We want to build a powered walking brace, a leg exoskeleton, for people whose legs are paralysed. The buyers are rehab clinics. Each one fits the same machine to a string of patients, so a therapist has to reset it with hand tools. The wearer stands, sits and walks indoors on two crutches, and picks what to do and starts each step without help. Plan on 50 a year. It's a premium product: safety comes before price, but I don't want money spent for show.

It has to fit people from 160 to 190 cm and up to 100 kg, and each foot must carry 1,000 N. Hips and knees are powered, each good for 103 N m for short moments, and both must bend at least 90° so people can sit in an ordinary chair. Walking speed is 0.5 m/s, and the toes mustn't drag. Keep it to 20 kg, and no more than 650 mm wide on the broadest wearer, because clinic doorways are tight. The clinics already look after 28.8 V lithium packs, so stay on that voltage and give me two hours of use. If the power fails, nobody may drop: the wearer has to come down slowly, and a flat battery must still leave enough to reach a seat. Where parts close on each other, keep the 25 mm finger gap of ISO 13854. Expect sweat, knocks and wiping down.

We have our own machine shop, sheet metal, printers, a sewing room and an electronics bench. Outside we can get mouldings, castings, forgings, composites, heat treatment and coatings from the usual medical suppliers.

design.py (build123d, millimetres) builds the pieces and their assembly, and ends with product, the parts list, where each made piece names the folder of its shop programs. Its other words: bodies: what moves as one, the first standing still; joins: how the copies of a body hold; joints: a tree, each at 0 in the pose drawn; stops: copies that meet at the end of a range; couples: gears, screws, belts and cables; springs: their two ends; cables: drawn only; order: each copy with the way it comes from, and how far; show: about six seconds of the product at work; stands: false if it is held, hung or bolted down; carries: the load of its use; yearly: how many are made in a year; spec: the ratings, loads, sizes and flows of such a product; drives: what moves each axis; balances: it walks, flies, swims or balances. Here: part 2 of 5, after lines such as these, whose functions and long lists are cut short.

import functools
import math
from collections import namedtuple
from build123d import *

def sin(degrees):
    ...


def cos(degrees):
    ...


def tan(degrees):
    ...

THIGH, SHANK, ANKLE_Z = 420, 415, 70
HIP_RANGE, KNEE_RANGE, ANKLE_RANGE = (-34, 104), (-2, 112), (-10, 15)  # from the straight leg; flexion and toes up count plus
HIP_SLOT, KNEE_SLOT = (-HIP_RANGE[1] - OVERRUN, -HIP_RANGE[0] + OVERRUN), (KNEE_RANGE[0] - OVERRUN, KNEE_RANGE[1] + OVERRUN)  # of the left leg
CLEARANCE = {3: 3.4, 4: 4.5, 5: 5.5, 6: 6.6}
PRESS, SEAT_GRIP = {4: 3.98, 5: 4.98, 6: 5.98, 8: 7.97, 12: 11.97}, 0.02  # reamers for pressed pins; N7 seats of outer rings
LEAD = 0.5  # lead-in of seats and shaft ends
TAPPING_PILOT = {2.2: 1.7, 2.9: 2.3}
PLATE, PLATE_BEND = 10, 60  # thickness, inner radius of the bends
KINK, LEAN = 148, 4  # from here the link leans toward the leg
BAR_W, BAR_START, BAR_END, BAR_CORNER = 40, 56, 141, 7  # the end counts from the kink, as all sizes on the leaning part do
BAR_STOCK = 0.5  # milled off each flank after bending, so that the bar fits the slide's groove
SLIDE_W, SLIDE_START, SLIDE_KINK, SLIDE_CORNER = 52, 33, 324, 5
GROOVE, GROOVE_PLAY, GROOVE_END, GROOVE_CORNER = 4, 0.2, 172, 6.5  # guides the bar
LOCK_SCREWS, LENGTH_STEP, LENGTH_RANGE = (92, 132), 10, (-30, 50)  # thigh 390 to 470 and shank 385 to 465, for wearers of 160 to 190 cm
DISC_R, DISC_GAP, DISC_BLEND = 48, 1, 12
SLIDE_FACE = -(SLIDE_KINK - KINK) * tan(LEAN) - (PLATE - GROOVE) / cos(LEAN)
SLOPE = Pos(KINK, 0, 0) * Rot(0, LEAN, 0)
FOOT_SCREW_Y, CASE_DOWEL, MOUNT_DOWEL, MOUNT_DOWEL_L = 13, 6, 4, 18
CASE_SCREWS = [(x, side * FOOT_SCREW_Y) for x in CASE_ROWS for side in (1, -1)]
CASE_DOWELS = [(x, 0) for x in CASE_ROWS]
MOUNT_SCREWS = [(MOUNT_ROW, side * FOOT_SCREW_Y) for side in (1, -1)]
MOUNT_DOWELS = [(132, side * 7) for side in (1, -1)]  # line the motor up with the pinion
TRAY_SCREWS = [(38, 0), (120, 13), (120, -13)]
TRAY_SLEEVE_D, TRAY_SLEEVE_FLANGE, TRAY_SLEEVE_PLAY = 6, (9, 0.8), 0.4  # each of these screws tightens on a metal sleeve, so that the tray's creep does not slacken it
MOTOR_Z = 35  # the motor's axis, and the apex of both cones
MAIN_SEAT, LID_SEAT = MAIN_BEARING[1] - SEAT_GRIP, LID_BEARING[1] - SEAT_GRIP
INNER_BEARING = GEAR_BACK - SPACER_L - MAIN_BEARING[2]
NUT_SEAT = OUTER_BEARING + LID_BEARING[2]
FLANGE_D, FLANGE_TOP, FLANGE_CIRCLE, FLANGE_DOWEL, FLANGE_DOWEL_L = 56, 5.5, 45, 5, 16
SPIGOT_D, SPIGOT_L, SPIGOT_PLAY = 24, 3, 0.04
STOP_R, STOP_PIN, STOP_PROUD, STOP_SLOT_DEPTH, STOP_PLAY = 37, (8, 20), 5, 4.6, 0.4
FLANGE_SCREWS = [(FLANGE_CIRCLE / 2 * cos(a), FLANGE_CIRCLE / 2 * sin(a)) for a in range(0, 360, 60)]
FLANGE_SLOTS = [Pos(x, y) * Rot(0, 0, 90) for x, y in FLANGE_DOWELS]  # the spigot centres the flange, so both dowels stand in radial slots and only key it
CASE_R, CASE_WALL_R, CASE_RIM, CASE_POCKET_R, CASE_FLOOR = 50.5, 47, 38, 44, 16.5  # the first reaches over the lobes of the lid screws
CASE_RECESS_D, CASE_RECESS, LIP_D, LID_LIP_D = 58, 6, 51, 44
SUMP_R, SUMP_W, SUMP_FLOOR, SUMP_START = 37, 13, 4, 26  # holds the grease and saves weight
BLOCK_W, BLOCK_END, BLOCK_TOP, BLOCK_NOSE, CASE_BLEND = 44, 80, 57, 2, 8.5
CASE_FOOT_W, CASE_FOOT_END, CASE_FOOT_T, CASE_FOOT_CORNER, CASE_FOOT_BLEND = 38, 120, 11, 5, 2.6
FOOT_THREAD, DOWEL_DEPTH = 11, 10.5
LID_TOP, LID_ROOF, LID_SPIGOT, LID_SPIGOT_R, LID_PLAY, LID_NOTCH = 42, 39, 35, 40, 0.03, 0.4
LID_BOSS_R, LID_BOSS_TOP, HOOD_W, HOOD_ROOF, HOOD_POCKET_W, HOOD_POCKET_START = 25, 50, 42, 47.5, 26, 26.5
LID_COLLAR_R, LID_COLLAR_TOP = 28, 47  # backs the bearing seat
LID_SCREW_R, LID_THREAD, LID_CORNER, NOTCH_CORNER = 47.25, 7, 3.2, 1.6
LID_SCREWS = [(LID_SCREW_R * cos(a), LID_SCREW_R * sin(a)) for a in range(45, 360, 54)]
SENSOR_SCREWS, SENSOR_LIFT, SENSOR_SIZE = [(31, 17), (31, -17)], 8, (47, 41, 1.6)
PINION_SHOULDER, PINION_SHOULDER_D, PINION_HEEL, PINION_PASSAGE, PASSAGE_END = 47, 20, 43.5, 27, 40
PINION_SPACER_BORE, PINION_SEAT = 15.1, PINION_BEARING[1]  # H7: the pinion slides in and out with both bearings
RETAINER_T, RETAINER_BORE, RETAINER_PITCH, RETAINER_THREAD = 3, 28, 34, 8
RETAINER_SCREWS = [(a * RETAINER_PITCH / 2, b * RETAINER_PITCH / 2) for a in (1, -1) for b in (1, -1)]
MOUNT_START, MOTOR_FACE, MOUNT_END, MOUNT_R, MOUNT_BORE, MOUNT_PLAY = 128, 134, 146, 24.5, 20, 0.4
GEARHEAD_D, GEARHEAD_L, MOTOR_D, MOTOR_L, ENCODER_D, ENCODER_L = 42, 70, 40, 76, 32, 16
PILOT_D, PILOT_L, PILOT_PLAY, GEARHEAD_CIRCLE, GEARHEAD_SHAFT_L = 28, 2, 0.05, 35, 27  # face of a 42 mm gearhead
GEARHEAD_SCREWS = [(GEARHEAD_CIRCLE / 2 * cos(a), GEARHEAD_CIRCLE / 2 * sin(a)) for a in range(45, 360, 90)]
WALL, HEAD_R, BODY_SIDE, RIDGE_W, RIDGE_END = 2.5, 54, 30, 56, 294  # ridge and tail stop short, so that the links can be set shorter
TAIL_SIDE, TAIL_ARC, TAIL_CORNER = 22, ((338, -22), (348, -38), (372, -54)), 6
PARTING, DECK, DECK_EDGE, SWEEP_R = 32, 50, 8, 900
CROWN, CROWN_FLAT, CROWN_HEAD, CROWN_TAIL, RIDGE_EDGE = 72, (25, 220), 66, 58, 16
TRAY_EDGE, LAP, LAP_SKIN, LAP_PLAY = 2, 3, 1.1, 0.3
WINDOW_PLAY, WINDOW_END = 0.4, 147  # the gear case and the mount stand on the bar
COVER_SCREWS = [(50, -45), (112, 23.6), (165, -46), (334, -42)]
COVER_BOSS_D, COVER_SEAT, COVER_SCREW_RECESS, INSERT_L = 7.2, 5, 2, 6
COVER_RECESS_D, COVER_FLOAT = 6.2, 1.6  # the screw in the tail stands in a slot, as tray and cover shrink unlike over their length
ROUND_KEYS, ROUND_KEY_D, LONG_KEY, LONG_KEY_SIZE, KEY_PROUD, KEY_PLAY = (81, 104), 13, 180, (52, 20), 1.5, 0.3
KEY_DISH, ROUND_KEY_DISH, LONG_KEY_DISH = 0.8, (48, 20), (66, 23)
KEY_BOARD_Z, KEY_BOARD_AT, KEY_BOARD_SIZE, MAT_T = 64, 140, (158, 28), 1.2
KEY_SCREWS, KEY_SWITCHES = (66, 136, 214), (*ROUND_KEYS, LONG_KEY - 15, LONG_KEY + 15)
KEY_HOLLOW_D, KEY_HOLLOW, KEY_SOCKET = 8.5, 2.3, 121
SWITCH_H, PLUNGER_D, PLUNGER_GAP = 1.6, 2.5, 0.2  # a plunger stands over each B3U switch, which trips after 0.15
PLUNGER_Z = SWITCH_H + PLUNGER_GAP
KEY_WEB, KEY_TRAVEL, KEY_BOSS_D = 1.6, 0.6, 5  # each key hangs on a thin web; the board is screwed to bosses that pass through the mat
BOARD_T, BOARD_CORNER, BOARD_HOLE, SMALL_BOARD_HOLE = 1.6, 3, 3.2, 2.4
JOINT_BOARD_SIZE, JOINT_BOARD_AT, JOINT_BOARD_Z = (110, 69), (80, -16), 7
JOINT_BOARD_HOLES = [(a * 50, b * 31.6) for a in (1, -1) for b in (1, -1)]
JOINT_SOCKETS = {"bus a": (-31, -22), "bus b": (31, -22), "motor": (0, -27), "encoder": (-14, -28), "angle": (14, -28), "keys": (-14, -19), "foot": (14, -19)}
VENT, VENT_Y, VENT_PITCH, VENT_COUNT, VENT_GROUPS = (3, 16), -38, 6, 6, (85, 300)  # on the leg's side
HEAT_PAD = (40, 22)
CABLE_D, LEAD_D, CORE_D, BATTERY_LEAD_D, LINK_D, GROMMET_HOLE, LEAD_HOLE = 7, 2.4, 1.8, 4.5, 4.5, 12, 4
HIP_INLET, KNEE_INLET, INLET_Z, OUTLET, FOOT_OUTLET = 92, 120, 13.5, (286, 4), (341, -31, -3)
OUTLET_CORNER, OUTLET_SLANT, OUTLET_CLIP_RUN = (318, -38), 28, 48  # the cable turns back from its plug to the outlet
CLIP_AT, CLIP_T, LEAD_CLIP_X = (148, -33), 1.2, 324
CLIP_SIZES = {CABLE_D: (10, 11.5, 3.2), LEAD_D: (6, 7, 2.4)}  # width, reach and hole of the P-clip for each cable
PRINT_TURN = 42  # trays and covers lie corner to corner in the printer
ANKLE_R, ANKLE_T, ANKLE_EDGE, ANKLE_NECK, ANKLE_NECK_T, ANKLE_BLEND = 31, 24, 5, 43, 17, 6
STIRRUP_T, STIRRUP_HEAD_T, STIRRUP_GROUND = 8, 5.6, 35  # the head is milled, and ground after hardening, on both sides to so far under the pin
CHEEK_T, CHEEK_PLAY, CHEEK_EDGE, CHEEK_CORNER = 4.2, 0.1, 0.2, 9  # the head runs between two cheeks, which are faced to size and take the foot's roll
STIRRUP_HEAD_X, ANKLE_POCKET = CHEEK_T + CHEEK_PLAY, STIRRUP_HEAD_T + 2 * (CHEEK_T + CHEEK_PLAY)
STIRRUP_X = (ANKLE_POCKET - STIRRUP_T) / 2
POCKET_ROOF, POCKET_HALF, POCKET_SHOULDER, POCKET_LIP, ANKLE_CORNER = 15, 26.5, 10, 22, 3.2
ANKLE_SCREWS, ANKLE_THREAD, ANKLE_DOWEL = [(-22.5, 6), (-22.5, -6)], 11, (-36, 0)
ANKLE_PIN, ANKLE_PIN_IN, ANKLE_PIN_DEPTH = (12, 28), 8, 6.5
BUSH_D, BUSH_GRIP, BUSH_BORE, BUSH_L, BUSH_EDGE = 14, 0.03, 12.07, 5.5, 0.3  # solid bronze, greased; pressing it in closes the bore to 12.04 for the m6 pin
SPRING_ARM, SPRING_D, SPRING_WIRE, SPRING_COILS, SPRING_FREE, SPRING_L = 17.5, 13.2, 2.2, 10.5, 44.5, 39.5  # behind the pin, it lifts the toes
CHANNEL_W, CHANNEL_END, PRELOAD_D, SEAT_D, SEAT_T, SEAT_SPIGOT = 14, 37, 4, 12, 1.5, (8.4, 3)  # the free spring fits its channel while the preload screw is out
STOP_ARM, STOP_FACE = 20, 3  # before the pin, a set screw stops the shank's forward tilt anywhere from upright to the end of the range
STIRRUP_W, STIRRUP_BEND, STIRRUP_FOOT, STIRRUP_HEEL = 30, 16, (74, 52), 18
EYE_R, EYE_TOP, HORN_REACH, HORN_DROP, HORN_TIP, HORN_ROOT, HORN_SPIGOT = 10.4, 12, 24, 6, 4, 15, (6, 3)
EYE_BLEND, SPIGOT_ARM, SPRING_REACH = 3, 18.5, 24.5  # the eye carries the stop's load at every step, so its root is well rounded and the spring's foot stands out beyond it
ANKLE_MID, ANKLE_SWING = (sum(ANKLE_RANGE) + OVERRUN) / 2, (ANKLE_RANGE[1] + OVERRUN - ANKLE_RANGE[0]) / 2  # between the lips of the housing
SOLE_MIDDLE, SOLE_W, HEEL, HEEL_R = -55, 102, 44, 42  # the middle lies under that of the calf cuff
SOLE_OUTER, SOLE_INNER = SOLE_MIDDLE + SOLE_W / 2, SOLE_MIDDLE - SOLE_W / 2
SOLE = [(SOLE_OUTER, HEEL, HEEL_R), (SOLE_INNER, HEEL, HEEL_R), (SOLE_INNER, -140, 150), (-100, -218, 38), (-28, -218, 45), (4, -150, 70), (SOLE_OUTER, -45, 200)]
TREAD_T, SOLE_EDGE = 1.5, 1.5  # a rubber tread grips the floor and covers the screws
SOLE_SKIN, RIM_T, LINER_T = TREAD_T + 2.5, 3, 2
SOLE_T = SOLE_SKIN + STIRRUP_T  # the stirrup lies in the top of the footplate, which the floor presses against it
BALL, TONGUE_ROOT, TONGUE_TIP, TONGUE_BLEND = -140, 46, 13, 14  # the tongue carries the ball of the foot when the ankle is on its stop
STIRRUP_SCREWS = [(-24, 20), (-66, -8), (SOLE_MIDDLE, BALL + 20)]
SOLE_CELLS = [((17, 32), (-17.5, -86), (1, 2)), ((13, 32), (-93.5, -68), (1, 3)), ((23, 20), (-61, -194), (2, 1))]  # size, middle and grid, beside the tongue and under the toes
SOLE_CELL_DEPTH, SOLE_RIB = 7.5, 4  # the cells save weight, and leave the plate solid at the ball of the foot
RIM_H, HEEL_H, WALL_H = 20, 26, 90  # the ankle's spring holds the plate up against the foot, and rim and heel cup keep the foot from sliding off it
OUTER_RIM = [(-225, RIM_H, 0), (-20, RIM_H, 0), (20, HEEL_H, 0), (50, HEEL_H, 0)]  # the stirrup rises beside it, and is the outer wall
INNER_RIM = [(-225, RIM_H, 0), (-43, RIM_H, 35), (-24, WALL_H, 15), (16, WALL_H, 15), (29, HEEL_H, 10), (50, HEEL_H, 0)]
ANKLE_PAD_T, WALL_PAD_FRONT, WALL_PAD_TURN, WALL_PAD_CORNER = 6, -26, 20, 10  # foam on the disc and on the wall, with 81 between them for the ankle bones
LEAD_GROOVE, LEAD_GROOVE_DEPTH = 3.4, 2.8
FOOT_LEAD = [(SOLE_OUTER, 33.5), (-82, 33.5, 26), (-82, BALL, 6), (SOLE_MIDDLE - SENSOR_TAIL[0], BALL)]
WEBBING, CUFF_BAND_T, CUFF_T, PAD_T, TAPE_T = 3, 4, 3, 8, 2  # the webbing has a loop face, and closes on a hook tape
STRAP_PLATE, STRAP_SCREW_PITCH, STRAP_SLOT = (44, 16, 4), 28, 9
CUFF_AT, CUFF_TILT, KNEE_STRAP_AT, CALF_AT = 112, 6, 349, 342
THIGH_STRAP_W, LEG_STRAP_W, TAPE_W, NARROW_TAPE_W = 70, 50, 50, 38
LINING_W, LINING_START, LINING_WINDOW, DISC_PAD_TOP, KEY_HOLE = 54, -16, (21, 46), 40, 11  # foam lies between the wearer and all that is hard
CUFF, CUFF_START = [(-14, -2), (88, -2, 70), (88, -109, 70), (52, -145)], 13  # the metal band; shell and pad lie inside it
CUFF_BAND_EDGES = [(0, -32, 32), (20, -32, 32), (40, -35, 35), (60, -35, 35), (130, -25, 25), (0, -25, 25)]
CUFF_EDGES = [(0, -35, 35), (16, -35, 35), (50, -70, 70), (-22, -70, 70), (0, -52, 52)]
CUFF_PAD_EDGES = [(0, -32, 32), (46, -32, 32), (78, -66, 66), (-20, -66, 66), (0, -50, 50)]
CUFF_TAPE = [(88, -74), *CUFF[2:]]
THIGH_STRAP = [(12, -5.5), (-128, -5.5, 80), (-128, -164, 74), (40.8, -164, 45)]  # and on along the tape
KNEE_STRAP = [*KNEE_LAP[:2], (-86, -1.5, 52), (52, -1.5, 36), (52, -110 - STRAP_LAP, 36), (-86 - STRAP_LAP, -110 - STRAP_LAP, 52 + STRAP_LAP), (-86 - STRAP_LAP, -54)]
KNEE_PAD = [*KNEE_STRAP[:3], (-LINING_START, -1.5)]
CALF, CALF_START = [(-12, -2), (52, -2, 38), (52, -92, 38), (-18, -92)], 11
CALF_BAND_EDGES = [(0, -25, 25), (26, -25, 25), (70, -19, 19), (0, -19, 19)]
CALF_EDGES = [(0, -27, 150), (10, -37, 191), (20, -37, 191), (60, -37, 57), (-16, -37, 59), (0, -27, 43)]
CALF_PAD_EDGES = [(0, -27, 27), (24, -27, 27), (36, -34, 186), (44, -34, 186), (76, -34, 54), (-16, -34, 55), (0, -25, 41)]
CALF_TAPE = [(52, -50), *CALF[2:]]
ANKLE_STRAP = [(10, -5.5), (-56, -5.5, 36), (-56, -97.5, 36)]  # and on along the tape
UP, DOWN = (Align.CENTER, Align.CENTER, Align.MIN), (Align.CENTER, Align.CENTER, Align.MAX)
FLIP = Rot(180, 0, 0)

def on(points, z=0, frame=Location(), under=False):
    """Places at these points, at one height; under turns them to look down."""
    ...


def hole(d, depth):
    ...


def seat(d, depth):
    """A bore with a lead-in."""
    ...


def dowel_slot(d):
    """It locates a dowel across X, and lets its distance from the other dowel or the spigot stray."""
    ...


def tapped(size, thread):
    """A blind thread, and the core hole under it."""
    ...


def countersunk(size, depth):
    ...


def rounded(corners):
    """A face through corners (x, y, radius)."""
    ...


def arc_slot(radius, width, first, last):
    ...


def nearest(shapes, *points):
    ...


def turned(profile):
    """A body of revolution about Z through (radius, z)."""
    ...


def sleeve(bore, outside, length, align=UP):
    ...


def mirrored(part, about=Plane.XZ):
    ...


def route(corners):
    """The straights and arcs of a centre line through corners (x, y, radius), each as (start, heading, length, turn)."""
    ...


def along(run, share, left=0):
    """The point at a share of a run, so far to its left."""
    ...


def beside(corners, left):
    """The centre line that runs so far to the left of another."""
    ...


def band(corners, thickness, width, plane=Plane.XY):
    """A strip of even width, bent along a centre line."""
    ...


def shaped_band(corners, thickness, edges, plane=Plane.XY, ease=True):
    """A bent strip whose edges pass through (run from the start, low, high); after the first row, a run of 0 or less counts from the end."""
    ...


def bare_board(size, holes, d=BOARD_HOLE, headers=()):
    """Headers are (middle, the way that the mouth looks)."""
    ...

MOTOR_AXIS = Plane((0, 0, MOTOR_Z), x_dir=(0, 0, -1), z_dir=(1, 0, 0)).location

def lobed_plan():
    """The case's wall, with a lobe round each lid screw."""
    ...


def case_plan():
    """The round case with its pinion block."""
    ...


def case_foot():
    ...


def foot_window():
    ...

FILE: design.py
def make_gear_case():
    with BuildPart() as case:
        extrude(case_plan(), amount=CASE_RIM)
        extrude(case_foot(), amount=CASE_FOOT_T)
        extrude(foot_window(), amount=CASE_FOOT_T, mode=Mode.SUBTRACT)
        with Locations((0, 0, CASE_RIM)):
            hole(2 * CASE_POCKET_R, CASE_RIM - CASE_FLOOR)
        with BuildSketch(Plane.XY.offset(CASE_RIM)) as tower:
            Rectangle(BLOCK_END, BLOCK_W, align=(Align.MIN, Align.CENTER))
            Circle(CASE_POCKET_R, mode=Mode.SUBTRACT)
            fillet(tower.vertices().group_by(Axis.X)[0], BLOCK_NOSE)
        extrude(amount=BLOCK_TOP - CASE_RIM)
        with Locations((0, 0, CASE_FLOOR)):
            seat(MAIN_SEAT, CASE_FLOOR - INNER_BEARING)
            hole(LIP_D, CASE_FLOOR)
        extrude(Pos(0, 0, SUMP_FLOOR) * arc_slot(SUMP_R, SUMP_W, SUMP_START, 360 - SUMP_START), amount=CASE_FLOOR, dir=(0, 0, 1), mode=Mode.SUBTRACT)
        with Locations((0, 0, CASE_RECESS)):
            hole(CASE_RECESS_D, CASE_RECESS)
        with Locations((STOP_R, 0, CASE_FLOOR)):
            hole(PRESS[STOP_PIN[0]], CASE_FLOOR)
        with Locations(*on(LID_SCREWS, CASE_RIM)):
            tapped(3, LID_THREAD)
        with Locations(*on(CASE_SCREWS, under=True)):
            tapped(5, FOOT_THREAD)
        with Locations(Pos(*CASE_DOWELS[0]) * FLIP):
            hole(CASE_DOWEL, DOWEL_DEPTH + 2)
        extrude(Pos(*CASE_DOWELS[1]) * dowel_slot(CASE_DOWEL), amount=DOWEL_DEPTH + 2, mode=Mode.SUBTRACT)
        with Locations(MOTOR_AXIS * Pos(0, 0, BLOCK_END)):
            seat(PINION_SEAT, BLOCK_END - PINION_SHOULDER)
            hole(PINION_PASSAGE, BLOCK_END - PASSAGE_END)
        with Locations(*on(RETAINER_SCREWS, BLOCK_END, MOTOR_AXIS)):
            tapped(3, RETAINER_THREAD)
    return case.part


NOTCH_R, NOTCH_W = CASE_POCKET_R - LID_NOTCH, BLOCK_W + 2 * LID_NOTCH


def lid_plan():
    """Round, with a notch for the pinion block."""
    with BuildSketch() as plan:
        add(lobed_plan())
        Rectangle(BLOCK_END, NOTCH_W, align=(Align.MIN, Align.CENTER), mode=Mode.SUBTRACT)
        Circle(NOTCH_R)
        fillet(nearest(plan.vertices(), *[(math.sqrt(NOTCH_R**2 - NOTCH_W**2 / 4), side * NOTCH_W / 2) for side in (1, -1)]), NOTCH_CORNER)
    return plan.sketch


def hood_plan(radius):
    with BuildSketch() as plan:
        Circle(radius)
        Rectangle(CASE_R, HOOD_W, align=(Align.MIN, Align.CENTER))
        fillet(nearest(plan.vertices(), (radius / 2, HOOD_W / 2), (radius / 2, -HOOD_W / 2)), CASE_BLEND)
        Circle(NOTCH_R, mode=Mode.INTERSECT)
    return plan.sketch


def hood_pocket():
    """Room for the pinion."""
    return rounded([(x, side * HOOD_POCKET_W / 2, LID_CORNER) for x, side in ((HOOD_POCKET_START, 1), (HOOD_POCKET_START, -1), (CASE_R, -1), (CASE_R, 1))])


def make_gear_lid():
    with BuildPart() as lid:
        extrude(Pos(0, 0, CASE_RIM) * lid_plan(), amount=LID_TOP - CASE_RIM)
        with BuildSketch(Plane.XY.offset(LID_SPIGOT)):
            Circle(CASE_POCKET_R - LID_PLAY)
            Rectangle(BLOCK_END, NOTCH_W, align=(Align.MIN, Align.CENTER), mode=Mode.SUBTRACT)
        extrude(amount=CASE_RIM - LID_SPIGOT)
        for radius, top in ((LID_COLLAR_R, LID_COLLAR_TOP), (LID_BOSS_R, LID_BOSS_TOP)):
            extrude(Pos(0, 0, LID_TOP) * hood_plan(radius), amount=top - LID_TOP)
        with Locations((0, 0, LID_ROOF)):
            hole(2 * LID_SPIGOT_R, LID_ROOF - LID_SPIGOT)
        extrude(Pos(0, 0, LID_SPIGOT) * hood_pocket(), amount=HOOD_ROOF - LID_SPIGOT, mode=Mode.SUBTRACT)
        with Locations(Pos(0, 0, LID_ROOF) * FLIP):
            seat(LID_SEAT, NUT_SEAT - LID_ROOF)
            hole(LID_LIP_D, LID_BOSS_TOP - LID_ROOF)
        with Locations(*on(LID_SCREWS, LID_TOP)):
            hole(CLEARANCE[3], LID_TOP - CASE_RIM)
        with Locations(*on(SENSOR_SCREWS, LID_BOSS_TOP)):
            hole(3, LID_BOSS_TOP - LID_ROOF)
    return lid.part


MOUNT_FOOT, MOUNT_PINS = ([Plane((MOTOR_Z, y, x - MOUNT_START), x_dir=(0, 1, 0), z_dir=(1, 0, 0)).location for x, y in places] for places in (MOUNT_SCREWS, MOUNT_DOWELS))
MOUNT_PIN_DEPTH = MOUNT_DOWEL_L - PLATE + 2


def make_motor_mount():
    """Along the motor's axis from the mount's front; +X is down to the bar."""
    length, plate = MOUNT_END - MOUNT_START, MOTOR_FACE - MOUNT_START
    with BuildPart() as mount:
        with BuildSketch() as outline:
            Circle(MOUNT_R)
            Rectangle(MOTOR_Z, CASE_FOOT_W, align=(Align.MIN, Align.CENTER))
            fillet(nearest(outline.vertices(), (MOUNT_R / 2, CASE_FOOT_W / 2), (MOUNT_R / 2, -CASE_FOOT_W / 2)), CASE_BLEND)
        extrude(amount=length)
        with Locations((0, 0, length)):
            seat(GEARHEAD_D + MOUNT_PLAY, length - plate)
            hole(PILOT_D + PILOT_PLAY, length - plate + PILOT_L + LEAD)
            hole(MOUNT_BORE, length)
        with Locations(*on(GEARHEAD_SCREWS, under=True)):
            countersunk(4, plate)
        with Locations(*MOUNT_FOOT):
            tapped(5, FOOT_THREAD)
        with Locations(MOUNT_PINS[0]):
            hole(MOUNT_DOWEL, MOUNT_PIN_DEPTH)
        extrude(MOUNT_PINS[1] * dowel_slot(MOUNT_DOWEL), amount=-MOUNT_PIN_DEPTH, mode=Mode.SUBTRACT)
    return mount.part


# ================================================================ link bars and slides
def on_slope(x, z):
    point = (SLOPE * Pos(x, 0, z)).position
    return point.X, point.Z


BAR_LINE = [(BAR_START, -PLATE / 2), (KINK - PLATE / 2 * tan(LEAN / 2), -PLATE / 2, PLATE_BEND + PLATE / 2), on_slope(BAR_END, -PLATE / 2)]
LENGTH_ROW = [(x, 0) for x in range(LOCK_SCREWS[0] - LENGTH_RANGE[1], LOCK_SCREWS[1] - LENGTH_RANGE[0] + 1, LENGTH_STEP)]
SLIDE_BACK = GROOVE - 2 * PLATE  # on the leaning part


def slide_line(length):
    return [on_slope(SLIDE_START, SLIDE_BACK + PLATE / 2), (SLIDE_KINK - PLATE / 2 * tan(LEAN / 2), SLIDE_FACE - PLATE / 2, PLATE_BEND + PLATE / 2), (length, SLIDE_FACE - PLATE / 2)]


def strap_screws(middle):
    return [(middle + side * STRAP_SCREW_PITCH / 2, 0) for side in (1, -1)]


def end_edges(part, x, z, half):
    return nearest(part.edges(), (x, half, z), (x, -half, z))


def link_bar_blank():
    half = BAR_W / 2 + BAR_STOCK
    with BuildPart() as bar:
        add(band(BAR_LINE, PLATE, 2 * half, Plane.XZ))
        fillet(end_edges(bar, *BAR_LINE[0], half) + end_edges(bar, *BAR_LINE[-1], half), BAR_CORNER)
    return bar.part


def make_link_bar():
    with BuildPart() as bar:
        add(link_bar_blank())
        for flank in (Plane.XZ.offset(BAR_W / 2), Plane.ZX.offset(BAR_W / 2)):
            split(bisect_by=flank, keep=Keep.BOTTOM)
        with Locations(*on(CASE_SCREWS + MOUNT_SCREWS, -PLATE, under=True)):
            countersunk(5, PLATE)
        with Locations(*on(CASE_DOWELS)):
            hole(PRESS[CASE_DOWEL], PLATE)
        with Locations(*on(MOUNT_DOWELS)):
            hole(PRESS[MOUNT_DOWEL], PLATE)
        with Locations(*on(strap_screws(CUFF_AT)), *on(TRAY_SCREWS, frame=SLOPE)):
            hole(4, PLATE)
        with Locations(*on([(x, 0) for x in LOCK_SCREWS], frame=SLOPE)):
            hole(6, PLATE)
    return bar.part


def slide_blank(length, radius):
    start, neck = length - radius - DISC_BLEND, length - math.sqrt(radius**2 - (SLIDE_W / 2) ** 2)
    line = slide_line(start)
    with BuildPart() as slide:
        add(band(line, PLATE, SLIDE_W, Plane.XZ))
        fillet(end_edges(slide, *line[0], SLIDE_W / 2), SLIDE_CORNER)
        with BuildSketch(Plane.XY.offset(SLIDE_FACE)) as disc:
            with Locations((length, 0)):
                Circle(radius)
                Rectangle(length - start, SLIDE_W, align=(Align.MAX, Align.CENTER))
            fillet(nearest(disc.vertices(), (neck, SLIDE_W / 2), (neck, -SLIDE_W / 2)), DISC_BLEND)
        extrude(amount=-PLATE)
    return slide.part


def groove_floor():
    with BuildSketch(Plane(SLOPE * Pos(GROOVE_END / 2, 0, -PLATE))) as groove:
        RectangleRounded(GROOVE_END, BAR_W + GROOVE_PLAY, GROOVE_CORNER)
    return groove.sketch


def slide_features(strap_at):
    """The groove for the bar, the row of length holes, and the threads of the strap plate."""
    extrude(groove_floor(), amount=PLATE, mode=Mode.SUBTRACT)
    with Locations(*on(LENGTH_ROW, -PLATE, SLOPE)):
        hole(CLEARANCE[6], PLATE)
    with Locations(*on(strap_screws(strap_at), SLIDE_FACE)):
        hole(4, PLATE)


def stop_slot(first, last):
    play = math.degrees(STOP_PLAY / 2 / STOP_R)
    return arc_slot(STOP_R, STOP_PIN[0] + STOP_PLAY, first + play, last - play)


def output_face(frame, first, last):
    """What meets an output flange: pilot, bolts, the dowels' slots, and the stop pin's slot between two angles."""
    with Locations(frame):
        seat(SPIGOT_D, PLATE)
    with Locations(*on(FLANGE_SCREWS, -PLATE, frame, under=True)):
        countersunk(6, PLATE)
    for place in FLANGE_SLOTS:
        extrude(frame * place * dowel_slot(FLANGE_DOWEL), amount=-PLATE, mode=Mode.SUBTRACT)
    extrude(frame * stop_slot(first, last), amount=STOP_SLOT_DEPTH, dir=(0, 0, -1), mode=Mode.SUBTRACT)


@functools.cache
def make_left_thigh_slide():
    with BuildPart() as slide:
        add(slide_blank(THIGH, DISC_R))
        slide_features(KNEE_STRAP_AT)
        output_face(Pos(THIGH, 0, SLIDE_FACE), *KNEE_SLOT)
    return slide.part


def make_right_thigh_slide():
    return mirrored(make_left_thigh_slide())


ANKLE_FACE = Pos(SHANK, 0, SLIDE_FACE)


def make_shank_slide():
    with BuildPart() as slide:
        add(slide_blank(SHANK, ANKLE_R))
        slide_features(CALF_AT)
        with Locations(*on(ANKLE_SCREWS, -PLATE, ANKLE_FACE, under=True)):
            countersunk(5, PLATE)
        with Locations(*on([ANKLE_DOWEL], 0, ANKLE_FACE)):
            hole(PRESS[CASE_DOWEL], PLATE)
        with Locations(ANKLE_FACE):
            hole(PRESS[ANKLE_PIN[0]], PLATE)
    return slide.part


# ================================================================ trays and covers: drawn for the left thigh, whose body is tangent to the head at -Y
REACH = 450


def floor_z(x):
    return -max(0, x - KINK) * tan(LEAN)


@functools.cache
def below(level, radius=SWEEP_R):
    """All that lies under a level which follows the link's lean."""
    with BuildPart() as room:
        with BuildSketch(Plane.XZ):
            add(rounded([(-KINK, level, 0), (-KINK, -CROWN, 0), (REACH, -CROWN, 0), (REACH, level + floor_z(REACH), 0), (KINK, level, radius)]))
        extrude(amount=2 * HEAD_R, both=True)
    return room.part


@functools.cache
def housing_plan(inset=0):
    neck, notch = (math.sqrt(HEAD_R**2 - BODY_SIDE**2), BODY_SIDE), (RIDGE_END + math.sqrt(BODY_SIDE**2 - TAIL_SIDE**2), -TAIL_SIDE)
    with BuildSketch() as plan:
        with BuildLine():
            ThreePointArc(neck, (-HEAD_R, 0), (0, -HEAD_R))
            Line((0, -HEAD_R), TAIL_ARC[2])
            ThreePointArc(*TAIL_ARC[::-1])
            Line(TAIL_ARC[0], notch)
            ThreePointArc(notch, (RIDGE_END + BODY_SIDE, 0), (RIDGE_END, BODY_SIDE))
            Line((RIDGE_END, BODY_SIDE), neck)
        make_face()
        fillet(nearest(plan.vertices(), TAIL_ARC[0], TAIL_ARC[2]), TAIL_CORNER)
        fillet(nearest(plan.vertices(), neck), DECK_EDGE)
        fillet(nearest(plan.vertices(), notch), WALL)
        if inset:
            offset(amount=-inset)
    return plan.sketch


@functools.cache
def column(inset, level):
    """The housing's outline, from far below up to a leaning level."""
    with BuildPart() as body:
        extrude(housing_plan(inset), amount=CROWN - 1, both=True)
        add(below(level), mode=Mode.INTERSECT)
    return body.part


def top_edges(part, above):
    """The rim of a body's upper side."""
    tops = [face for face in part.faces() if face.normal_at().Z > above]
    return [edge for face in tops for edge in face.edges() if sum(edge in other.edges() for other in tops) == 1]


@functools.cache
def skin(inset):
    """The closed shape of the cover: the deck over head and body, and the ridge over motor and gearing."""
    head, tail = -RIDGE_W / 2 - 1, RIDGE_END + RIDGE_W / 2 + 1
    with BuildPart() as ridge:
        with BuildSketch(Plane.XY.offset(-PLATE)):
            SlotCenterPoint((RIDGE_END / 2, 0), (RIDGE_END, 0), RIDGE_W - 2 * inset)
        extrude(amount=CROWN + 2 * PLATE)
        with BuildSketch(Plane.XZ):
            with BuildLine():
                flat = Line((CROWN_FLAT[0], CROWN - inset), (CROWN_FLAT[1], CROWN - inset))
                TangentArc(flat @ 0, (head, CROWN_HEAD - inset), tangent=(-1, 0))
                TangentArc(flat @ 1, (tail, CROWN_TAIL - inset), tangent=(1, 0))
                Polyline((head, CROWN_HEAD - inset), (head, -CROWN), (tail, -CROWN), (tail, CROWN_TAIL - inset))
            make_face()
        extrude(amount=RIDGE_W, both=True, mode=Mode.INTERSECT)
        fillet(top_edges(ridge.part, 0.5), RIDGE_EDGE - inset)
    with BuildPart() as body:
        add(column(inset, DECK - inset))
        fillet(top_edges(body.part, 0.5), DECK_EDGE - inset)
        add(ridge.part)
    return body.part


def key_plan(more=0):
    with BuildSketch() as keys:
        with Locations(*[(x, 0) for x in ROUND_KEYS]):
            Circle(ROUND_KEY_D / 2 + more)
        with Locations((LONG_KEY, 0)):
            SlotOverall(LONG_KEY_SIZE[0] + 2 * more, LONG_KEY_SIZE[1] + 2 * more)
    return keys.sketch


def in_printer(part, hand):
    """The piece, or its mirror image, laid corner to corner."""
    with BuildPart() as laid:
        add(part if hand > 0 else mirrored(part), rotation=(0, 0, hand * PRINT_TURN))
    return laid.part


MAT_Z = KEY_BOARD_Z + BOARD_T


@functools.cache
def cover():
    with BuildPart() as bosses:
        with Locations(*[(x, y, floor_z(x) + COVER_SEAT) for x, y in COVER_SCREWS]):
            Cylinder(COVER_BOSS_D / 2, CROWN, align=UP)
        with Locations((KEY_BOARD_AT, 0, MAT_Z + MAT_T)):
            Box(*KEY_BOARD_SIZE, CROWN - MAT_Z, align=UP)
        with Locations(*on([(x, 0) for x in KEY_SCREWS], MAT_Z)):
            Cylinder(KEY_BOSS_D / 2, MAT_T, align=UP)
    with BuildPart() as room:
        add(skin(WALL))
        add(bosses.part, mode=Mode.SUBTRACT)
    with BuildPart() as lap:
        add(below(PARTING))
        add(column(LAP_SKIN, PARTING + LAP))
        add(bosses.part, mode=Mode.SUBTRACT)
    with BuildPart() as shell:
        add(skin(0))
        add(room.part, mode=Mode.SUBTRACT)
        add(lap.part, mode=Mode.SUBTRACT)
        with Locations(*[Pos(x, y, floor_z(x) + COVER_SEAT) * FLIP for x, y in COVER_SCREWS]):
            hole(4, INSERT_L + 2)
        with BuildSketch(Plane.XY.offset(CROWN - KEY_DISH)):
            with Locations((sum(ROUND_KEYS) / 2, 0)):
                RectangleRounded(*ROUND_KEY_DISH, ROUND_KEY_D / 2)
            with Locations((LONG_KEY - (LONG_KEY_DISH[0] - LONG_KEY_SIZE[0]) / 2 + 2, 0)):
                SlotOverall(*LONG_KEY_DISH)
        extrude(amount=WALL, mode=Mode.SUBTRACT)
        extrude(Pos(0, 0, MAT_Z) * key_plan(KEY_PLAY), amount=PLATE, mode=Mode.SUBTRACT)
        with Locations(*on([(x, 0) for x in KEY_SCREWS], MAT_Z, under=True)):
            hole(TAPPING_PILOT[2.2], CROWN - MAT_Z - 1)
    return shell.part


def make_cover_a():
    """Left thigh and right shank."""
    return in_printer(cover(), 1)


def make_cover_b():
    """Right thigh and left shank."""
    return in_printer(cover(), -1)


def joint_board_place(hand):
    return SLOPE * Pos(JOINT_BOARD_AT[0], hand * JOINT_BOARD_AT[1], JOINT_BOARD_Z) * Rot(0, 0, 90 - 90 * hand)


def wall_port(x, z, y):
    """A place on the tray's side wall, looking out."""
    return Plane((x, y, z), x_dir=(1, 0, 0), z_dir=(0, math.copysign(1, y), 0)).location


def clip_place(d, x, y, z, turn):
    """Under a cable that passes through this point; the clip's screw lies the way that it is turned."""
    return Pos(x, y, z - d / 2 - CLIP_T) * Rot(0, 0, turn)


def inlet_clip(hand=1):
    return clip_place(CABLE_D, CLIP_AT[0], hand * CLIP_AT[1], INLET_Z, -90 * hand)


def outlet_clip(hand=1):
    x, y = OUTLET_CORNER
    return clip_place(CABLE_D, x - OUTLET_CLIP_RUN * sin(OUTLET_SLANT), hand * (y + OUTLET_CLIP_RUN * cos(OUTLET_SLANT)), OUTLET[1], hand * OUTLET_SLANT)


def lead_clip(hand=1):
    return clip_place(LEAD_D, LEAD_CLIP_X, hand * FOOT_OUTLET[1], FOOT_OUTLET[2], -90 * hand)


def clip_seat(place, d, screw_size):
    """A block on the tray's floor under a clip, with the pilot hole for its screw."""
    width, reach, _ = CLIP_SIZES[d]
    height = place.position.Z - floor_z(place.position.X) - WALL / 2
    with Locations(place * Pos(reach / 2, 0, 0)):
        Box(reach + width, width, height, align=DOWN)
    with Locations(place * Pos(reach, 0, 0)):
        hole(TAPPING_PILOT[screw_size], height - WALL / 2)


@functools.cache
def tray():
    with BuildPart() as room:
        add(column(WALL, DECK))
        add(below(WALL, PLATE_BEND + PLATE + WALL), mode=Mode.SUBTRACT)
    with BuildPart() as shell:
        add(column(0, PARTING))
        add(below(0, PLATE_BEND + PLATE), mode=Mode.SUBTRACT)
        unders = [face for face in shell.faces() if face.normal_at().Z < -0.5]
        fillet([edge for face in unders for edge in face.edges() if sum(edge in other.edges() for other in unders) == 1], TRAY_EDGE)
        add(column(LAP_SKIN + LAP_PLAY, PARTING + LAP - LAP_PLAY) - below(PARTING - 1))
        add(room.part, mode=Mode.SUBTRACT)
        for d, top, depth, mode in ((COVER_BOSS_D + 2, COVER_SEAT, COVER_SEAT - 1.5, Mode.ADD), (CLEARANCE[3], COVER_SEAT, 2 * COVER_SEAT, Mode.SUBTRACT),
                                    (COVER_RECESS_D, COVER_SCREW_RECESS, COVER_SEAT, Mode.SUBTRACT)):  # boss, screw hole, and recess for the head
            *near, tail = [Pos(x, y, floor_z(x) + top) for x, y in COVER_SCREWS]
            with Locations(*near):
                Cylinder(d / 2, depth, align=DOWN, mode=mode)
            with BuildSketch(tail):
                SlotCenterToCenter(COVER_FLOAT, d)
            extrude(amount=-depth, mode=mode)
        with Locations(*on(JOINT_BOARD_HOLES, frame=joint_board_place(1))):
            Cylinder(COVER_BOSS_D / 2, JOINT_BOARD_Z - 1, align=DOWN)
            hole(TAPPING_PILOT[2.2], JOINT_BOARD_Z - 1.2)
        clip_seat(inlet_clip(), CABLE_D, 2.9)
        with BuildSketch(Plane.XY.offset(WALL + 0.01)):
            add(case_plan())
            offset(amount=WINDOW_PLAY)
            Rectangle(BLOCK_END + CASE_FOOT_BLEND, BLOCK_W + 2 * WINDOW_PLAY, align=(Align.MIN, Align.CENTER))
            Rectangle(WINDOW_END, CASE_FOOT_W + 2 * WINDOW_PLAY, align=(Align.MIN, Align.CENTER))
        extrude(amount=-PLATE, mode=Mode.SUBTRACT)
        with Locations(SLOPE * Pos(JOINT_BOARD_AT[0], 0, 0)):
            Box(HEAT_PAD[0] + 1, HEAT_PAD[1] + 1, PLATE, mode=Mode.SUBTRACT)
        with Locations(*[(x, VENT_Y, floor_z(x)) for x in VENT_GROUPS]):
            with GridLocations(VENT_PITCH, 0, VENT_COUNT, 1):
                Box(*VENT, PLATE, mode=Mode.SUBTRACT)
        with Locations(*on(TRAY_SCREWS, WALL + 1, SLOPE)):
            hole(TRAY_SLEEVE_D + TRAY_SLEEVE_PLAY, PLATE)
            hole(TRAY_SLEEVE_FLANGE[0] + TRAY_SLEEVE_PLAY, TRAY_SLEEVE_FLANGE[1] + 1)
    return shell.part


THIGH_PORTS, SHANK_PORTS = [(HIP_INLET, INLET_Z, -HEAD_R), (*OUTLET, BODY_SIDE)], [(KNEE_INLET, INLET_Z, -HEAD_R)]


@functools.cache
def thigh_tray():
    with BuildPart() as shell:
        add(tray())
        clip_seat(outlet_clip(), CABLE_D, 2.9)
        with Locations(*[wall_port(*port) for port in THIGH_PORTS]):
            hole(GROMMET_HOLE, WALL + 0.5)
    return shell.part


@functools.cache
def shank_tray():
    with BuildPart() as shell:
        add(tray())
        clip_seat(lead_clip(), LEAD_D, 2.2)
        with Locations(*[wall_port(*port) for port in SHANK_PORTS]):
            hole(GROMMET_HOLE, WALL + 0.5)
        with Locations(Pos(*FOOT_OUTLET) * Rot(0, 90, 0)):
            Cylinder(LEAD_HOLE / 2, 4 * WALL, mode=Mode.SUBTRACT)
    return shell.part


def make_left_thigh_tray():
    return in_printer(thigh_tray(), 1)


def make_right_thigh_tray():
    return in_printer(thigh_tray(), -1)


def make_left_shank_tray():
    return in_printer(shank_tray(), -1)


def make_right_shank_tray():
    return in_printer(shank_tray(), 1)


def plungers(points):
    with Locations(*on(points, PLUNGER_Z)):
        Cylinder(PLUNGER_D / 2, KEY_HOLLOW - PLUNGER_Z, align=UP)

def make_key_mat():
    with BuildPart() as mat:
        with BuildSketch():
            with Locations((KEY_BOARD_AT, 0)):
                RectangleRounded(*KEY_BOARD_SIZE, BOARD_CORNER)
            with Locations(*[(x, 0) for x in KEY_SCREWS]):
                Circle(KEY_BOSS_D / 2 + KEY_PLAY, mode=Mode.SUBTRACT)
        extrude(amount=MAT_T)
        extrude(key_plan(), amount=CROWN + KEY_PROUD - MAT_Z)
        fillet(mat.edges().group_by(Axis.Z)[-1], KEY_PROUD)
        extrude(key_plan(KEY_WEB), amount=KEY_TRAVEL, mode=Mode.SUBTRACT)
        with Locations(*on([(x, 0) for x in KEY_SWITCHES], under=True)):
            hole(KEY_HOLLOW_D, KEY_HOLLOW)
        plungers([(x, 0) for x in KEY_SWITCHES])
    return mat.part


def make_key_board():
    return bare_board(KEY_BOARD_SIZE, [(x - KEY_BOARD_AT, 0) for x in KEY_SCREWS], SMALL_BOARD_HOLE)


def make_joint_board():
    return bare_board(JOINT_BOARD_SIZE, JOINT_BOARD_HOLES, SMALL_BOARD_HOLE, headers=[(JOINT_SOCKETS["bus a"], 180), (JOINT_SOCKETS["bus b"], 0)])


# ================================================================ ankle and foot
def swung(x, y, angle):
    return x * cos(angle) - y * sin(angle), x * sin(angle) + y * cos(angle)


MOUTH = [swung(x, STIRRUP_W / 2, ANKLE_SWING) for x in (POCKET_LIP, ANKLE_R + 8)]


def ankle_pocket():
    """Room for the stirrup's head: the spring's channel at +Y, the stop screw's shoulder at -Y, and the mouth between two lips."""
    inner, outer = SPRING_ARM - CHANNEL_W / 2, SPRING_ARM + CHANNEL_W / 2
    lip = [(POCKET_SHOULDER, POCKET_HALF, 8), (*MOUTH[0], 1), (*MOUTH[1], 0)]
    rear = [(-POCKET_ROOF, inner, 1), (-CHANNEL_END, inner, ANKLE_CORNER), (-CHANNEL_END, outer, ANKLE_CORNER), (-POCKET_SHOULDER, outer, 1), (-HORN_DROP, POCKET_HALF, ANKLE_CORNER)]
    front = [(-POCKET_SHOULDER, -POCKET_HALF, ANKLE_CORNER), (-POCKET_SHOULDER, -POCKET_ROOF, 1), (-POCKET_ROOF, -inner, ANKLE_CORNER)]
    return rounded([*rear, *lip, *[(x, -y, r) for x, y, r in lip[::-1]], *front])


def ankle_plan():
    with BuildSketch() as plan:
        Circle(ANKLE_R)
        Rectangle(ANKLE_NECK, SLIDE_W, align=(Align.MAX, Align.CENTER))
        for x, radius in ((-ANKLE_R / 2, ANKLE_BLEND), (-ANKLE_NECK, SLIDE_W / 2 - STOP_ARM - 4)):
            fillet(nearest(plan.vertices(), (x, SLIDE_W / 2), (x, -SLIDE_W / 2)), radius)
    return plan.sketch


def neck_hole(y):
    return Pos(-ANKLE_NECK, y, ANKLE_POCKET / 2) * Rot(0, -90, 0)


@functools.cache
def make_left_ankle_housing():
    with BuildPart() as housing:
        Cylinder(ANKLE_R, ANKLE_T, align=UP)
        fillet(housing.edges().sort_by(Axis.Z)[-1], ANKLE_EDGE)
        extrude(ankle_plan(), amount=ANKLE_NECK_T)
        extrude(ankle_pocket(), amount=ANKLE_POCKET, mode=Mode.SUBTRACT)
        with Locations(Pos(0, 0, ANKLE_POCKET) * FLIP):
            hole(ANKLE_PIN[0], ANKLE_PIN_DEPTH)
        with Locations(*on(ANKLE_SCREWS, under=True)):
            tapped(5, ANKLE_THREAD)
        extrude(Pos(*ANKLE_DOWEL) * dowel_slot(CASE_DOWEL), amount=DOWEL_DEPTH + 2, mode=Mode.SUBTRACT)
        with Locations(neck_hole(SPRING_ARM)):
            hole(PRELOAD_D, ANKLE_NECK - CHANNEL_END)
        with Locations(neck_hole(-STOP_ARM)):
            hole(8, ANKLE_NECK - POCKET_SHOULDER + 1)
    return housing.part


def make_right_ankle_housing():
    return mirrored(make_left_ankle_housing())


def make_ankle_cheek():
    """Hangs on the pin, and is kept from turning by the lips."""
    top, half = CHEEK_EDGE - POCKET_ROOF, SPRING_ARM - CHANNEL_W / 2 - CHEEK_EDGE
    lip = [(x, y - CHEEK_EDGE, 0) for x, y in MOUTH]
    side = [(top, half, CHEEK_CORNER), (POCKET_ROOF - 1, half, ANKLE_CORNER), *lip]
    with BuildPart() as cheek:
        with BuildSketch():
            add(rounded([*side, *[(x, -y, r) for x, y, r in side[::-1]]]))
            Circle(ANKLE_R - CHEEK_EDGE, mode=Mode.INTERSECT)
            Circle(ANKLE_PIN[0] / 2 + CHEEK_PLAY, mode=Mode.SUBTRACT)
        extrude(amount=CHEEK_T)
    return cheek.part


def make_ankle_bush():
    with BuildPart() as bush:
        add(sleeve(BUSH_BORE, BUSH_D + BUSH_GRIP, BUSH_L))
        chamfer(bush.faces().sort_by(Axis.Z)[-1].outer_wire().edges(), BUSH_EDGE)
    return bush.part


def make_ankle_pad():
    return sleeve(0, 2 * ANKLE_R, ANKLE_PAD_T)


def make_spring_seat():
    (d, length), r = SEAT_SPIGOT, SEAT_D / 2
    return turned([(0, 0), (r, 0), (r, SEAT_T), (d / 2, SEAT_T), (d / 2, SEAT_T + length - LEAD), (d / 2 - LEAD, SEAT_T + length), (0, SEAT_T + length)])


def make_ankle_spring():
    with BuildPart() as spring:
        Cylinder(SPRING_D / 2, SPRING_L, align=UP)
        Cylinder(SPRING_D / 2 - SPRING_WIRE, SPRING_L, align=UP, mode=Mode.SUBTRACT)
    return spring.part


# Foot pieces stand on the floor under the outer face of the shank slide: X outward, Y rearward.
STIRRUP_Z, STIRRUP_RISE = SOLE_SKIN + STIRRUP_T / 2, SOLE_T + STIRRUP_BEND + LEAD
STIRRUP_LINE = [(-STIRRUP_FOOT[0], STIRRUP_Z), (STIRRUP_X + STIRRUP_T / 2, STIRRUP_Z, STIRRUP_BEND + STIRRUP_T / 2), (STIRRUP_X + STIRRUP_T / 2, STIRRUP_RISE)]


def stirrup_sole(play=0):
    """The flat of the stirrup up to its bend, with the tongue."""
    (length, width), bend, tip = STIRRUP_FOOT, STIRRUP_X - STIRRUP_BEND, BALL - TONGUE_TIP
    tongue = [(-length, -width / 2, 200), (SOLE_MIDDLE - TONGUE_TIP, tip, TONGUE_TIP - 1), (SOLE_MIDDLE + TONGUE_TIP, tip, TONGUE_TIP - 1), (TONGUE_ROOT - length, -width / 2, TONGUE_BLEND)]
    with BuildSketch() as plan:
        add(rounded([(bend, width / 2, 0), (-length, width / 2, STIRRUP_HEEL), *tongue, (bend, -width / 2, 0)]))
        if play:
            offset(amount=play)
    return plan.sketch


def stirrup_head():
    """Corners (rearward, up, radius) about the pin: neck, spring horn with its spigot, eye, stop horn, neck."""
    neck, (width, height) = STIRRUP_W / 2, HORN_SPIGOT
    spigot = [(SPIGOT_ARM + width / 2, -HORN_DROP, 0), (SPIGOT_ARM + width / 2 - LEAD, height - HORN_DROP, 1), (SPIGOT_ARM - width / 2 + LEAD, height - HORN_DROP, 1), (SPIGOT_ARM - width / 2, -HORN_DROP, 0)]
    rear = [(neck, -ANKLE_R - 3, 16), (neck, -HORN_ROOT, 4), (SPRING_REACH, -HORN_DROP - HORN_TIP, 4), (SPRING_REACH, -HORN_DROP, 1), *spigot, (EYE_R, -HORN_DROP, EYE_BLEND), (EYE_R, EYE_TOP, EYE_R),
            (-EYE_TOP / 2, EYE_TOP, 8)]
    horn = [(-EYE_TOP, STOP_FACE, 4), (-HORN_REACH, STOP_FACE, 1), (-HORN_REACH, STOP_FACE - HORN_TIP - 2, 2)]  # square to the stop screw at the end of the range
    front = [(-neck, -HORN_ROOT - 2, 6), (-neck, -ANKLE_R - 3, 16)]
    return [(*swung(y, z, angle), r) for corners, angle in ((rear, ANKLE_MID), (horn, ANKLE_RANGE[1]), (front, ANKLE_MID)) for y, z, r in corners]


def stirrup_blank():
    foot = [(STIRRUP_FOOT[1] / 2, STIRRUP_RISE - ANKLE_Z, 0), (STIRRUP_FOOT[1] / 2, STIRRUP_RISE + 1.5 - ANKLE_Z, 2)]
    with BuildPart() as stirrup:
        add(band([(SOLE_MIDDLE, STIRRUP_Z), *STIRRUP_LINE[1:]], STIRRUP_T, STIRRUP_FOOT[1], Plane.XZ))
        extrude(Pos(0, 0, SOLE_SKIN) * stirrup_sole(), amount=STIRRUP_T)
        with BuildSketch(Plane((STIRRUP_X, 0, ANKLE_Z), x_dir=(0, 1, 0), z_dir=(1, 0, 0))):
            add(rounded([*foot, *stirrup_head(), *[(-y, z, r) for y, z, r in foot[::-1]]]))
        extrude(amount=STIRRUP_T)
    return stirrup.part


@functools.cache
def make_left_stirrup():
    with BuildPart() as stirrup:
        add(stirrup_blank())
        with Locations(*[(ANKLE_POCKET / 2 + side * (STIRRUP_HEAD_T + STIRRUP_T) / 2, 0, ANKLE_Z - STIRRUP_GROUND) for side in (1, -1)]):
            Box(STIRRUP_T, 2 * ANKLE_R, ANKLE_Z, align=UP, mode=Mode.SUBTRACT)
        with Locations(Pos(STIRRUP_X + STIRRUP_T, 0, ANKLE_Z) * Rot(0, 90, 0)):
            hole(BUSH_D, STIRRUP_T)
        with Locations(*on(STIRRUP_SCREWS, SOLE_T)):
            hole(3, STIRRUP_T)
    return stirrup.part


def make_right_stirrup():
    return mirrored(make_left_stirrup(), Plane.YZ)


def sole_plan(inset=0):
    with BuildSketch() as plan:
        add(rounded(SOLE))
        if inset:
            offset(amount=-inset)
    return plan.sketch


FOOT_LEAD_Z = SOLE_T - LEAD_GROOVE_DEPTH / 2


@functools.cache
def make_left_footplate():
    with BuildPart() as plate:
        for rim, reach in ((OUTER_RIM, 2 * ANKLE_Z), (INNER_RIM, -2 * ANKLE_Z)):
            with BuildSketch(Plane.YZ.offset(SOLE_MIDDLE)):
                add(rounded([*rim, (rim[-1][0], TREAD_T, 0), (rim[0][0], TREAD_T, 0)]))
            extrude(amount=reach)
        extrude(sole_plan(), amount=2 * ANKLE_Z, mode=Mode.INTERSECT)
        chamfer(plate.faces().sort_by(Axis.Z)[0].edges(), SOLE_EDGE)
        extrude(Pos(0, 0, SOLE_T) * sole_plan(RIM_T), amount=2 * ANKLE_Z, mode=Mode.SUBTRACT)
        with Locations((0, 0, SOLE_SKIN)):  # the stirrup comes in through the outer rim
            Box(SOLE_W, STIRRUP_FOOT[1] + 2 * LEAD, ANKLE_Z, align=UP, mode=Mode.SUBTRACT)
        extrude(Pos(0, 0, SOLE_SKIN) * stirrup_sole(LEAD), amount=STIRRUP_T, mode=Mode.SUBTRACT)
        with BuildSketch(Plane.XY.offset(TREAD_T)):
            for size, middle, grid in SOLE_CELLS:
                with Locations(middle), GridLocations(size[0] + SOLE_RIB, size[1] + SOLE_RIB, *grid):
                    RectangleRounded(*size, RIM_T)
        extrude(amount=SOLE_CELL_DEPTH, mode=Mode.SUBTRACT)
        with Locations(*on(STIRRUP_SCREWS, TREAD_T, under=True)):
            countersunk(3, SOLE_SKIN)
        add(band(FOOT_LEAD, LEAD_GROOVE, LEAD_GROOVE_DEPTH, Plane.XY.offset(FOOT_LEAD_Z)), mode=Mode.SUBTRACT)
    return plate.part


def make_right_footplate():
    return mirrored(make_left_footplate(), Plane.YZ)


def make_foot_liner():
    with BuildPart() as liner:
        extrude(sole_plan(RIM_T + LEAD), amount=LINER_T)
    return liner.part


def make_foot_tread():
    with BuildPart() as tread:
        extrude(sole_plan(SOLE_EDGE), amount=TREAD_T)
    return tread.part


def wall_pad_line():
    """Along the inner wall, and a little way round the heel."""
    x, radius = SOLE_INNER + RIM_T + ANKLE_PAD_T / 2, HEEL_R - RIM_T - ANKLE_PAD_T / 2
    back = radius * tan(WALL_PAD_TURN / 2)
    y = HEEL - HEEL_R + back
    return [(x, WALL_PAD_FRONT), (x, y, radius), (x + (back + 1) * sin(WALL_PAD_TURN), y + (back + 1) * cos(WALL_PAD_TURN))]


WALL_PAD_Z, WALL_PAD_W = (WALL_H + SOLE_T) / 2, WALL_H - SOLE_T - 2 * LINER_T


def make_wall_pad():
    high, low = WALL_PAD_W / 2, WALL_PAD_W / 2 - WALL_PAD_CORNER
    return shaped_band(wall_pad_line(), ANKLE_PAD_T, [(0, -low, low), (WALL_PAD_CORNER, -high, high), (-WALL_PAD_CORNER, -high, high), (0, -low, low)], ease=False)


# ================================================================ straps and cuffs: X rearward, Y outward from the face that they are clamped to, Z up on the right leg and down on the left
def clamp_slots():
    """Two slots for the strap plate's screws; they let the strap be set at a slant, on either leg."""
    with BuildSketch(Plane.XZ) as slots:
        with Locations((0, STRAP_SCREW_PITCH / 2), (0, -STRAP_SCREW_PITCH / 2)):
            SlotOverall(STRAP_SLOT, CLEARANCE[4])
    extrude(slots.sketch, amount=PLATE, mode=Mode.SUBTRACT)


def clamped(strip):
    with BuildPart() as strap:
        add(strip)
        clamp_slots()
    return strap.part


def pierced(strip, corners):
    """With a hole for the key of the cover screw that lies behind the thigh cuff; cut flat, it narrows toward the inside of the bend."""
    arc = route(corners)[1]
    share, radius = (COVER_SCREWS[1][1] - arc[0].X) / arc[2], corners[1][2]
    place = Plane(along(arc, share), x_dir=(0, 0, 1), z_dir=along(arc, share, 1) - along(arc, share))
    with BuildPart() as part:
        add(strip)
        for outward in (PAD_T, -PAD_T):
            with BuildSketch(place.offset(outward)):
                Ellipse(KEY_HOLE / 2, KEY_HOLE / 2 * (1 + outward / radius))
        loft(mode=Mode.SUBTRACT)
    return part.part


def lining(strip):
    """With a window for the strap plate, which a plate pad fills up."""
    with BuildPart() as pad:
        add(strip)
        with BuildSketch(Plane.XZ):
            RectangleRounded(*LINING_WINDOW, STRAP_PLATE[2])
        extrude(amount=CUFF_BAND_T + WEBBING + PAD_T, mode=Mode.SUBTRACT)
    return pad.part


def inside(corners, start, depth):
    """A layer inside a cuff's band, from this X on."""
    return beside([(start, corners[0][1]), *corners[1:]], -CUFF_BAND_T / 2 - depth)


CUFF_SHELL, CUFF_PAD = inside(CUFF, CUFF_START, CUFF_T / 2), inside(CUFF, LINING_START, CUFF_T + PAD_T / 2)
CALF_SHELL, CALF_PAD = inside(CALF, CALF_START, CUFF_T / 2), inside(CALF, LINING_START, CUFF_T + PAD_T / 2)
ON_BAND, ON_TAPE = (CUFF_BAND_T + TAPE_T) / 2, (CUFF_BAND_T + WEBBING) / 2 + TAPE_T
THIGH_STRAP_LINE = [*THIGH_STRAP, *beside(CUFF_TAPE, ON_TAPE)[1::-1]]
ANKLE_STRAP_LINE = [*ANKLE_STRAP, *beside(CALF_TAPE, ON_TAPE)[1::-1]]
KNEE_PAD_LINE = beside(KNEE_PAD, -(WEBBING + PAD_T) / 2)


def make_cuff_band():
    return pierced(clamped(shaped_band(CUFF, CUFF_BAND_T, CUFF_BAND_EDGES)), CUFF)


def make_thigh_cuff():
    return pierced(shaped_band(CUFF_SHELL, CUFF_T, CUFF_EDGES), CUFF_SHELL)


def make_cuff_pad():
    return pierced(lining(shaped_band(CUFF_PAD, PAD_T, CUFF_PAD_EDGES)), CUFF_PAD)


def make_thigh_strap():
    return clamped(band(THIGH_STRAP_LINE, WEBBING, THIGH_STRAP_W))


def make_knee_strap():
    return clamped(band(KNEE_STRAP, WEBBING, LEG_STRAP_W))


def make_knee_pad():
    return lining(band(KNEE_PAD_LINE, PAD_T, LINING_W))


def make_disc_pad():
    """On the knee's disc, below the knee pad."""
    with BuildPart() as pad:
        Cylinder(DISC_R, PAD_T, align=UP)
        split(bisect_by=Plane.YZ.offset(-DISC_PAD_TOP))
    return pad.part


def make_calf_band():
    return clamped(shaped_band(CALF, CUFF_BAND_T, CALF_BAND_EDGES))


@functools.cache
def make_right_calf_shell():
    return shaped_band(CALF_SHELL, CUFF_T, CALF_EDGES)


def make_left_calf_shell():
    return mirrored(make_right_calf_shell(), Plane.XY)


@functools.cache
def make_right_calf_pad():
    return lining(shaped_band(CALF_PAD, PAD_T, CALF_PAD_EDGES))


def make_left_calf_pad():
    return mirrored(make_right_calf_pad(), Plane.XY)


def make_ankle_strap():
    return clamped(band(ANKLE_STRAP_LINE, WEBBING, LEG_STRAP_W))


def make_plate_pad():
    with BuildPart() as pad:
        with BuildSketch():
            RectangleRounded(*STRAP_PLATE)
        extrude(amount=PAD_T - STRAP_PLATE[2])
    return pad.part


def strap_plate_blank():
    with BuildPart() as plate:
        with BuildSketch():
            RectangleRounded(*STRAP_PLATE[:2], STRAP_PLATE[2])
            with Locations(*strap_screws(0)):
                Circle(CLEARANCE[4] / 2, mode=Mode.SUBTRACT)
        extrude(amount=STRAP_PLATE[2])
    return plate.part


def make_strap_plate():
    with BuildPart() as plate:
        add(strap_plate_blank())
        with Locations(*on(strap_screws(0), STRAP_PLATE[2])):
            countersunk(4, STRAP_PLATE[2])
    return plate.part
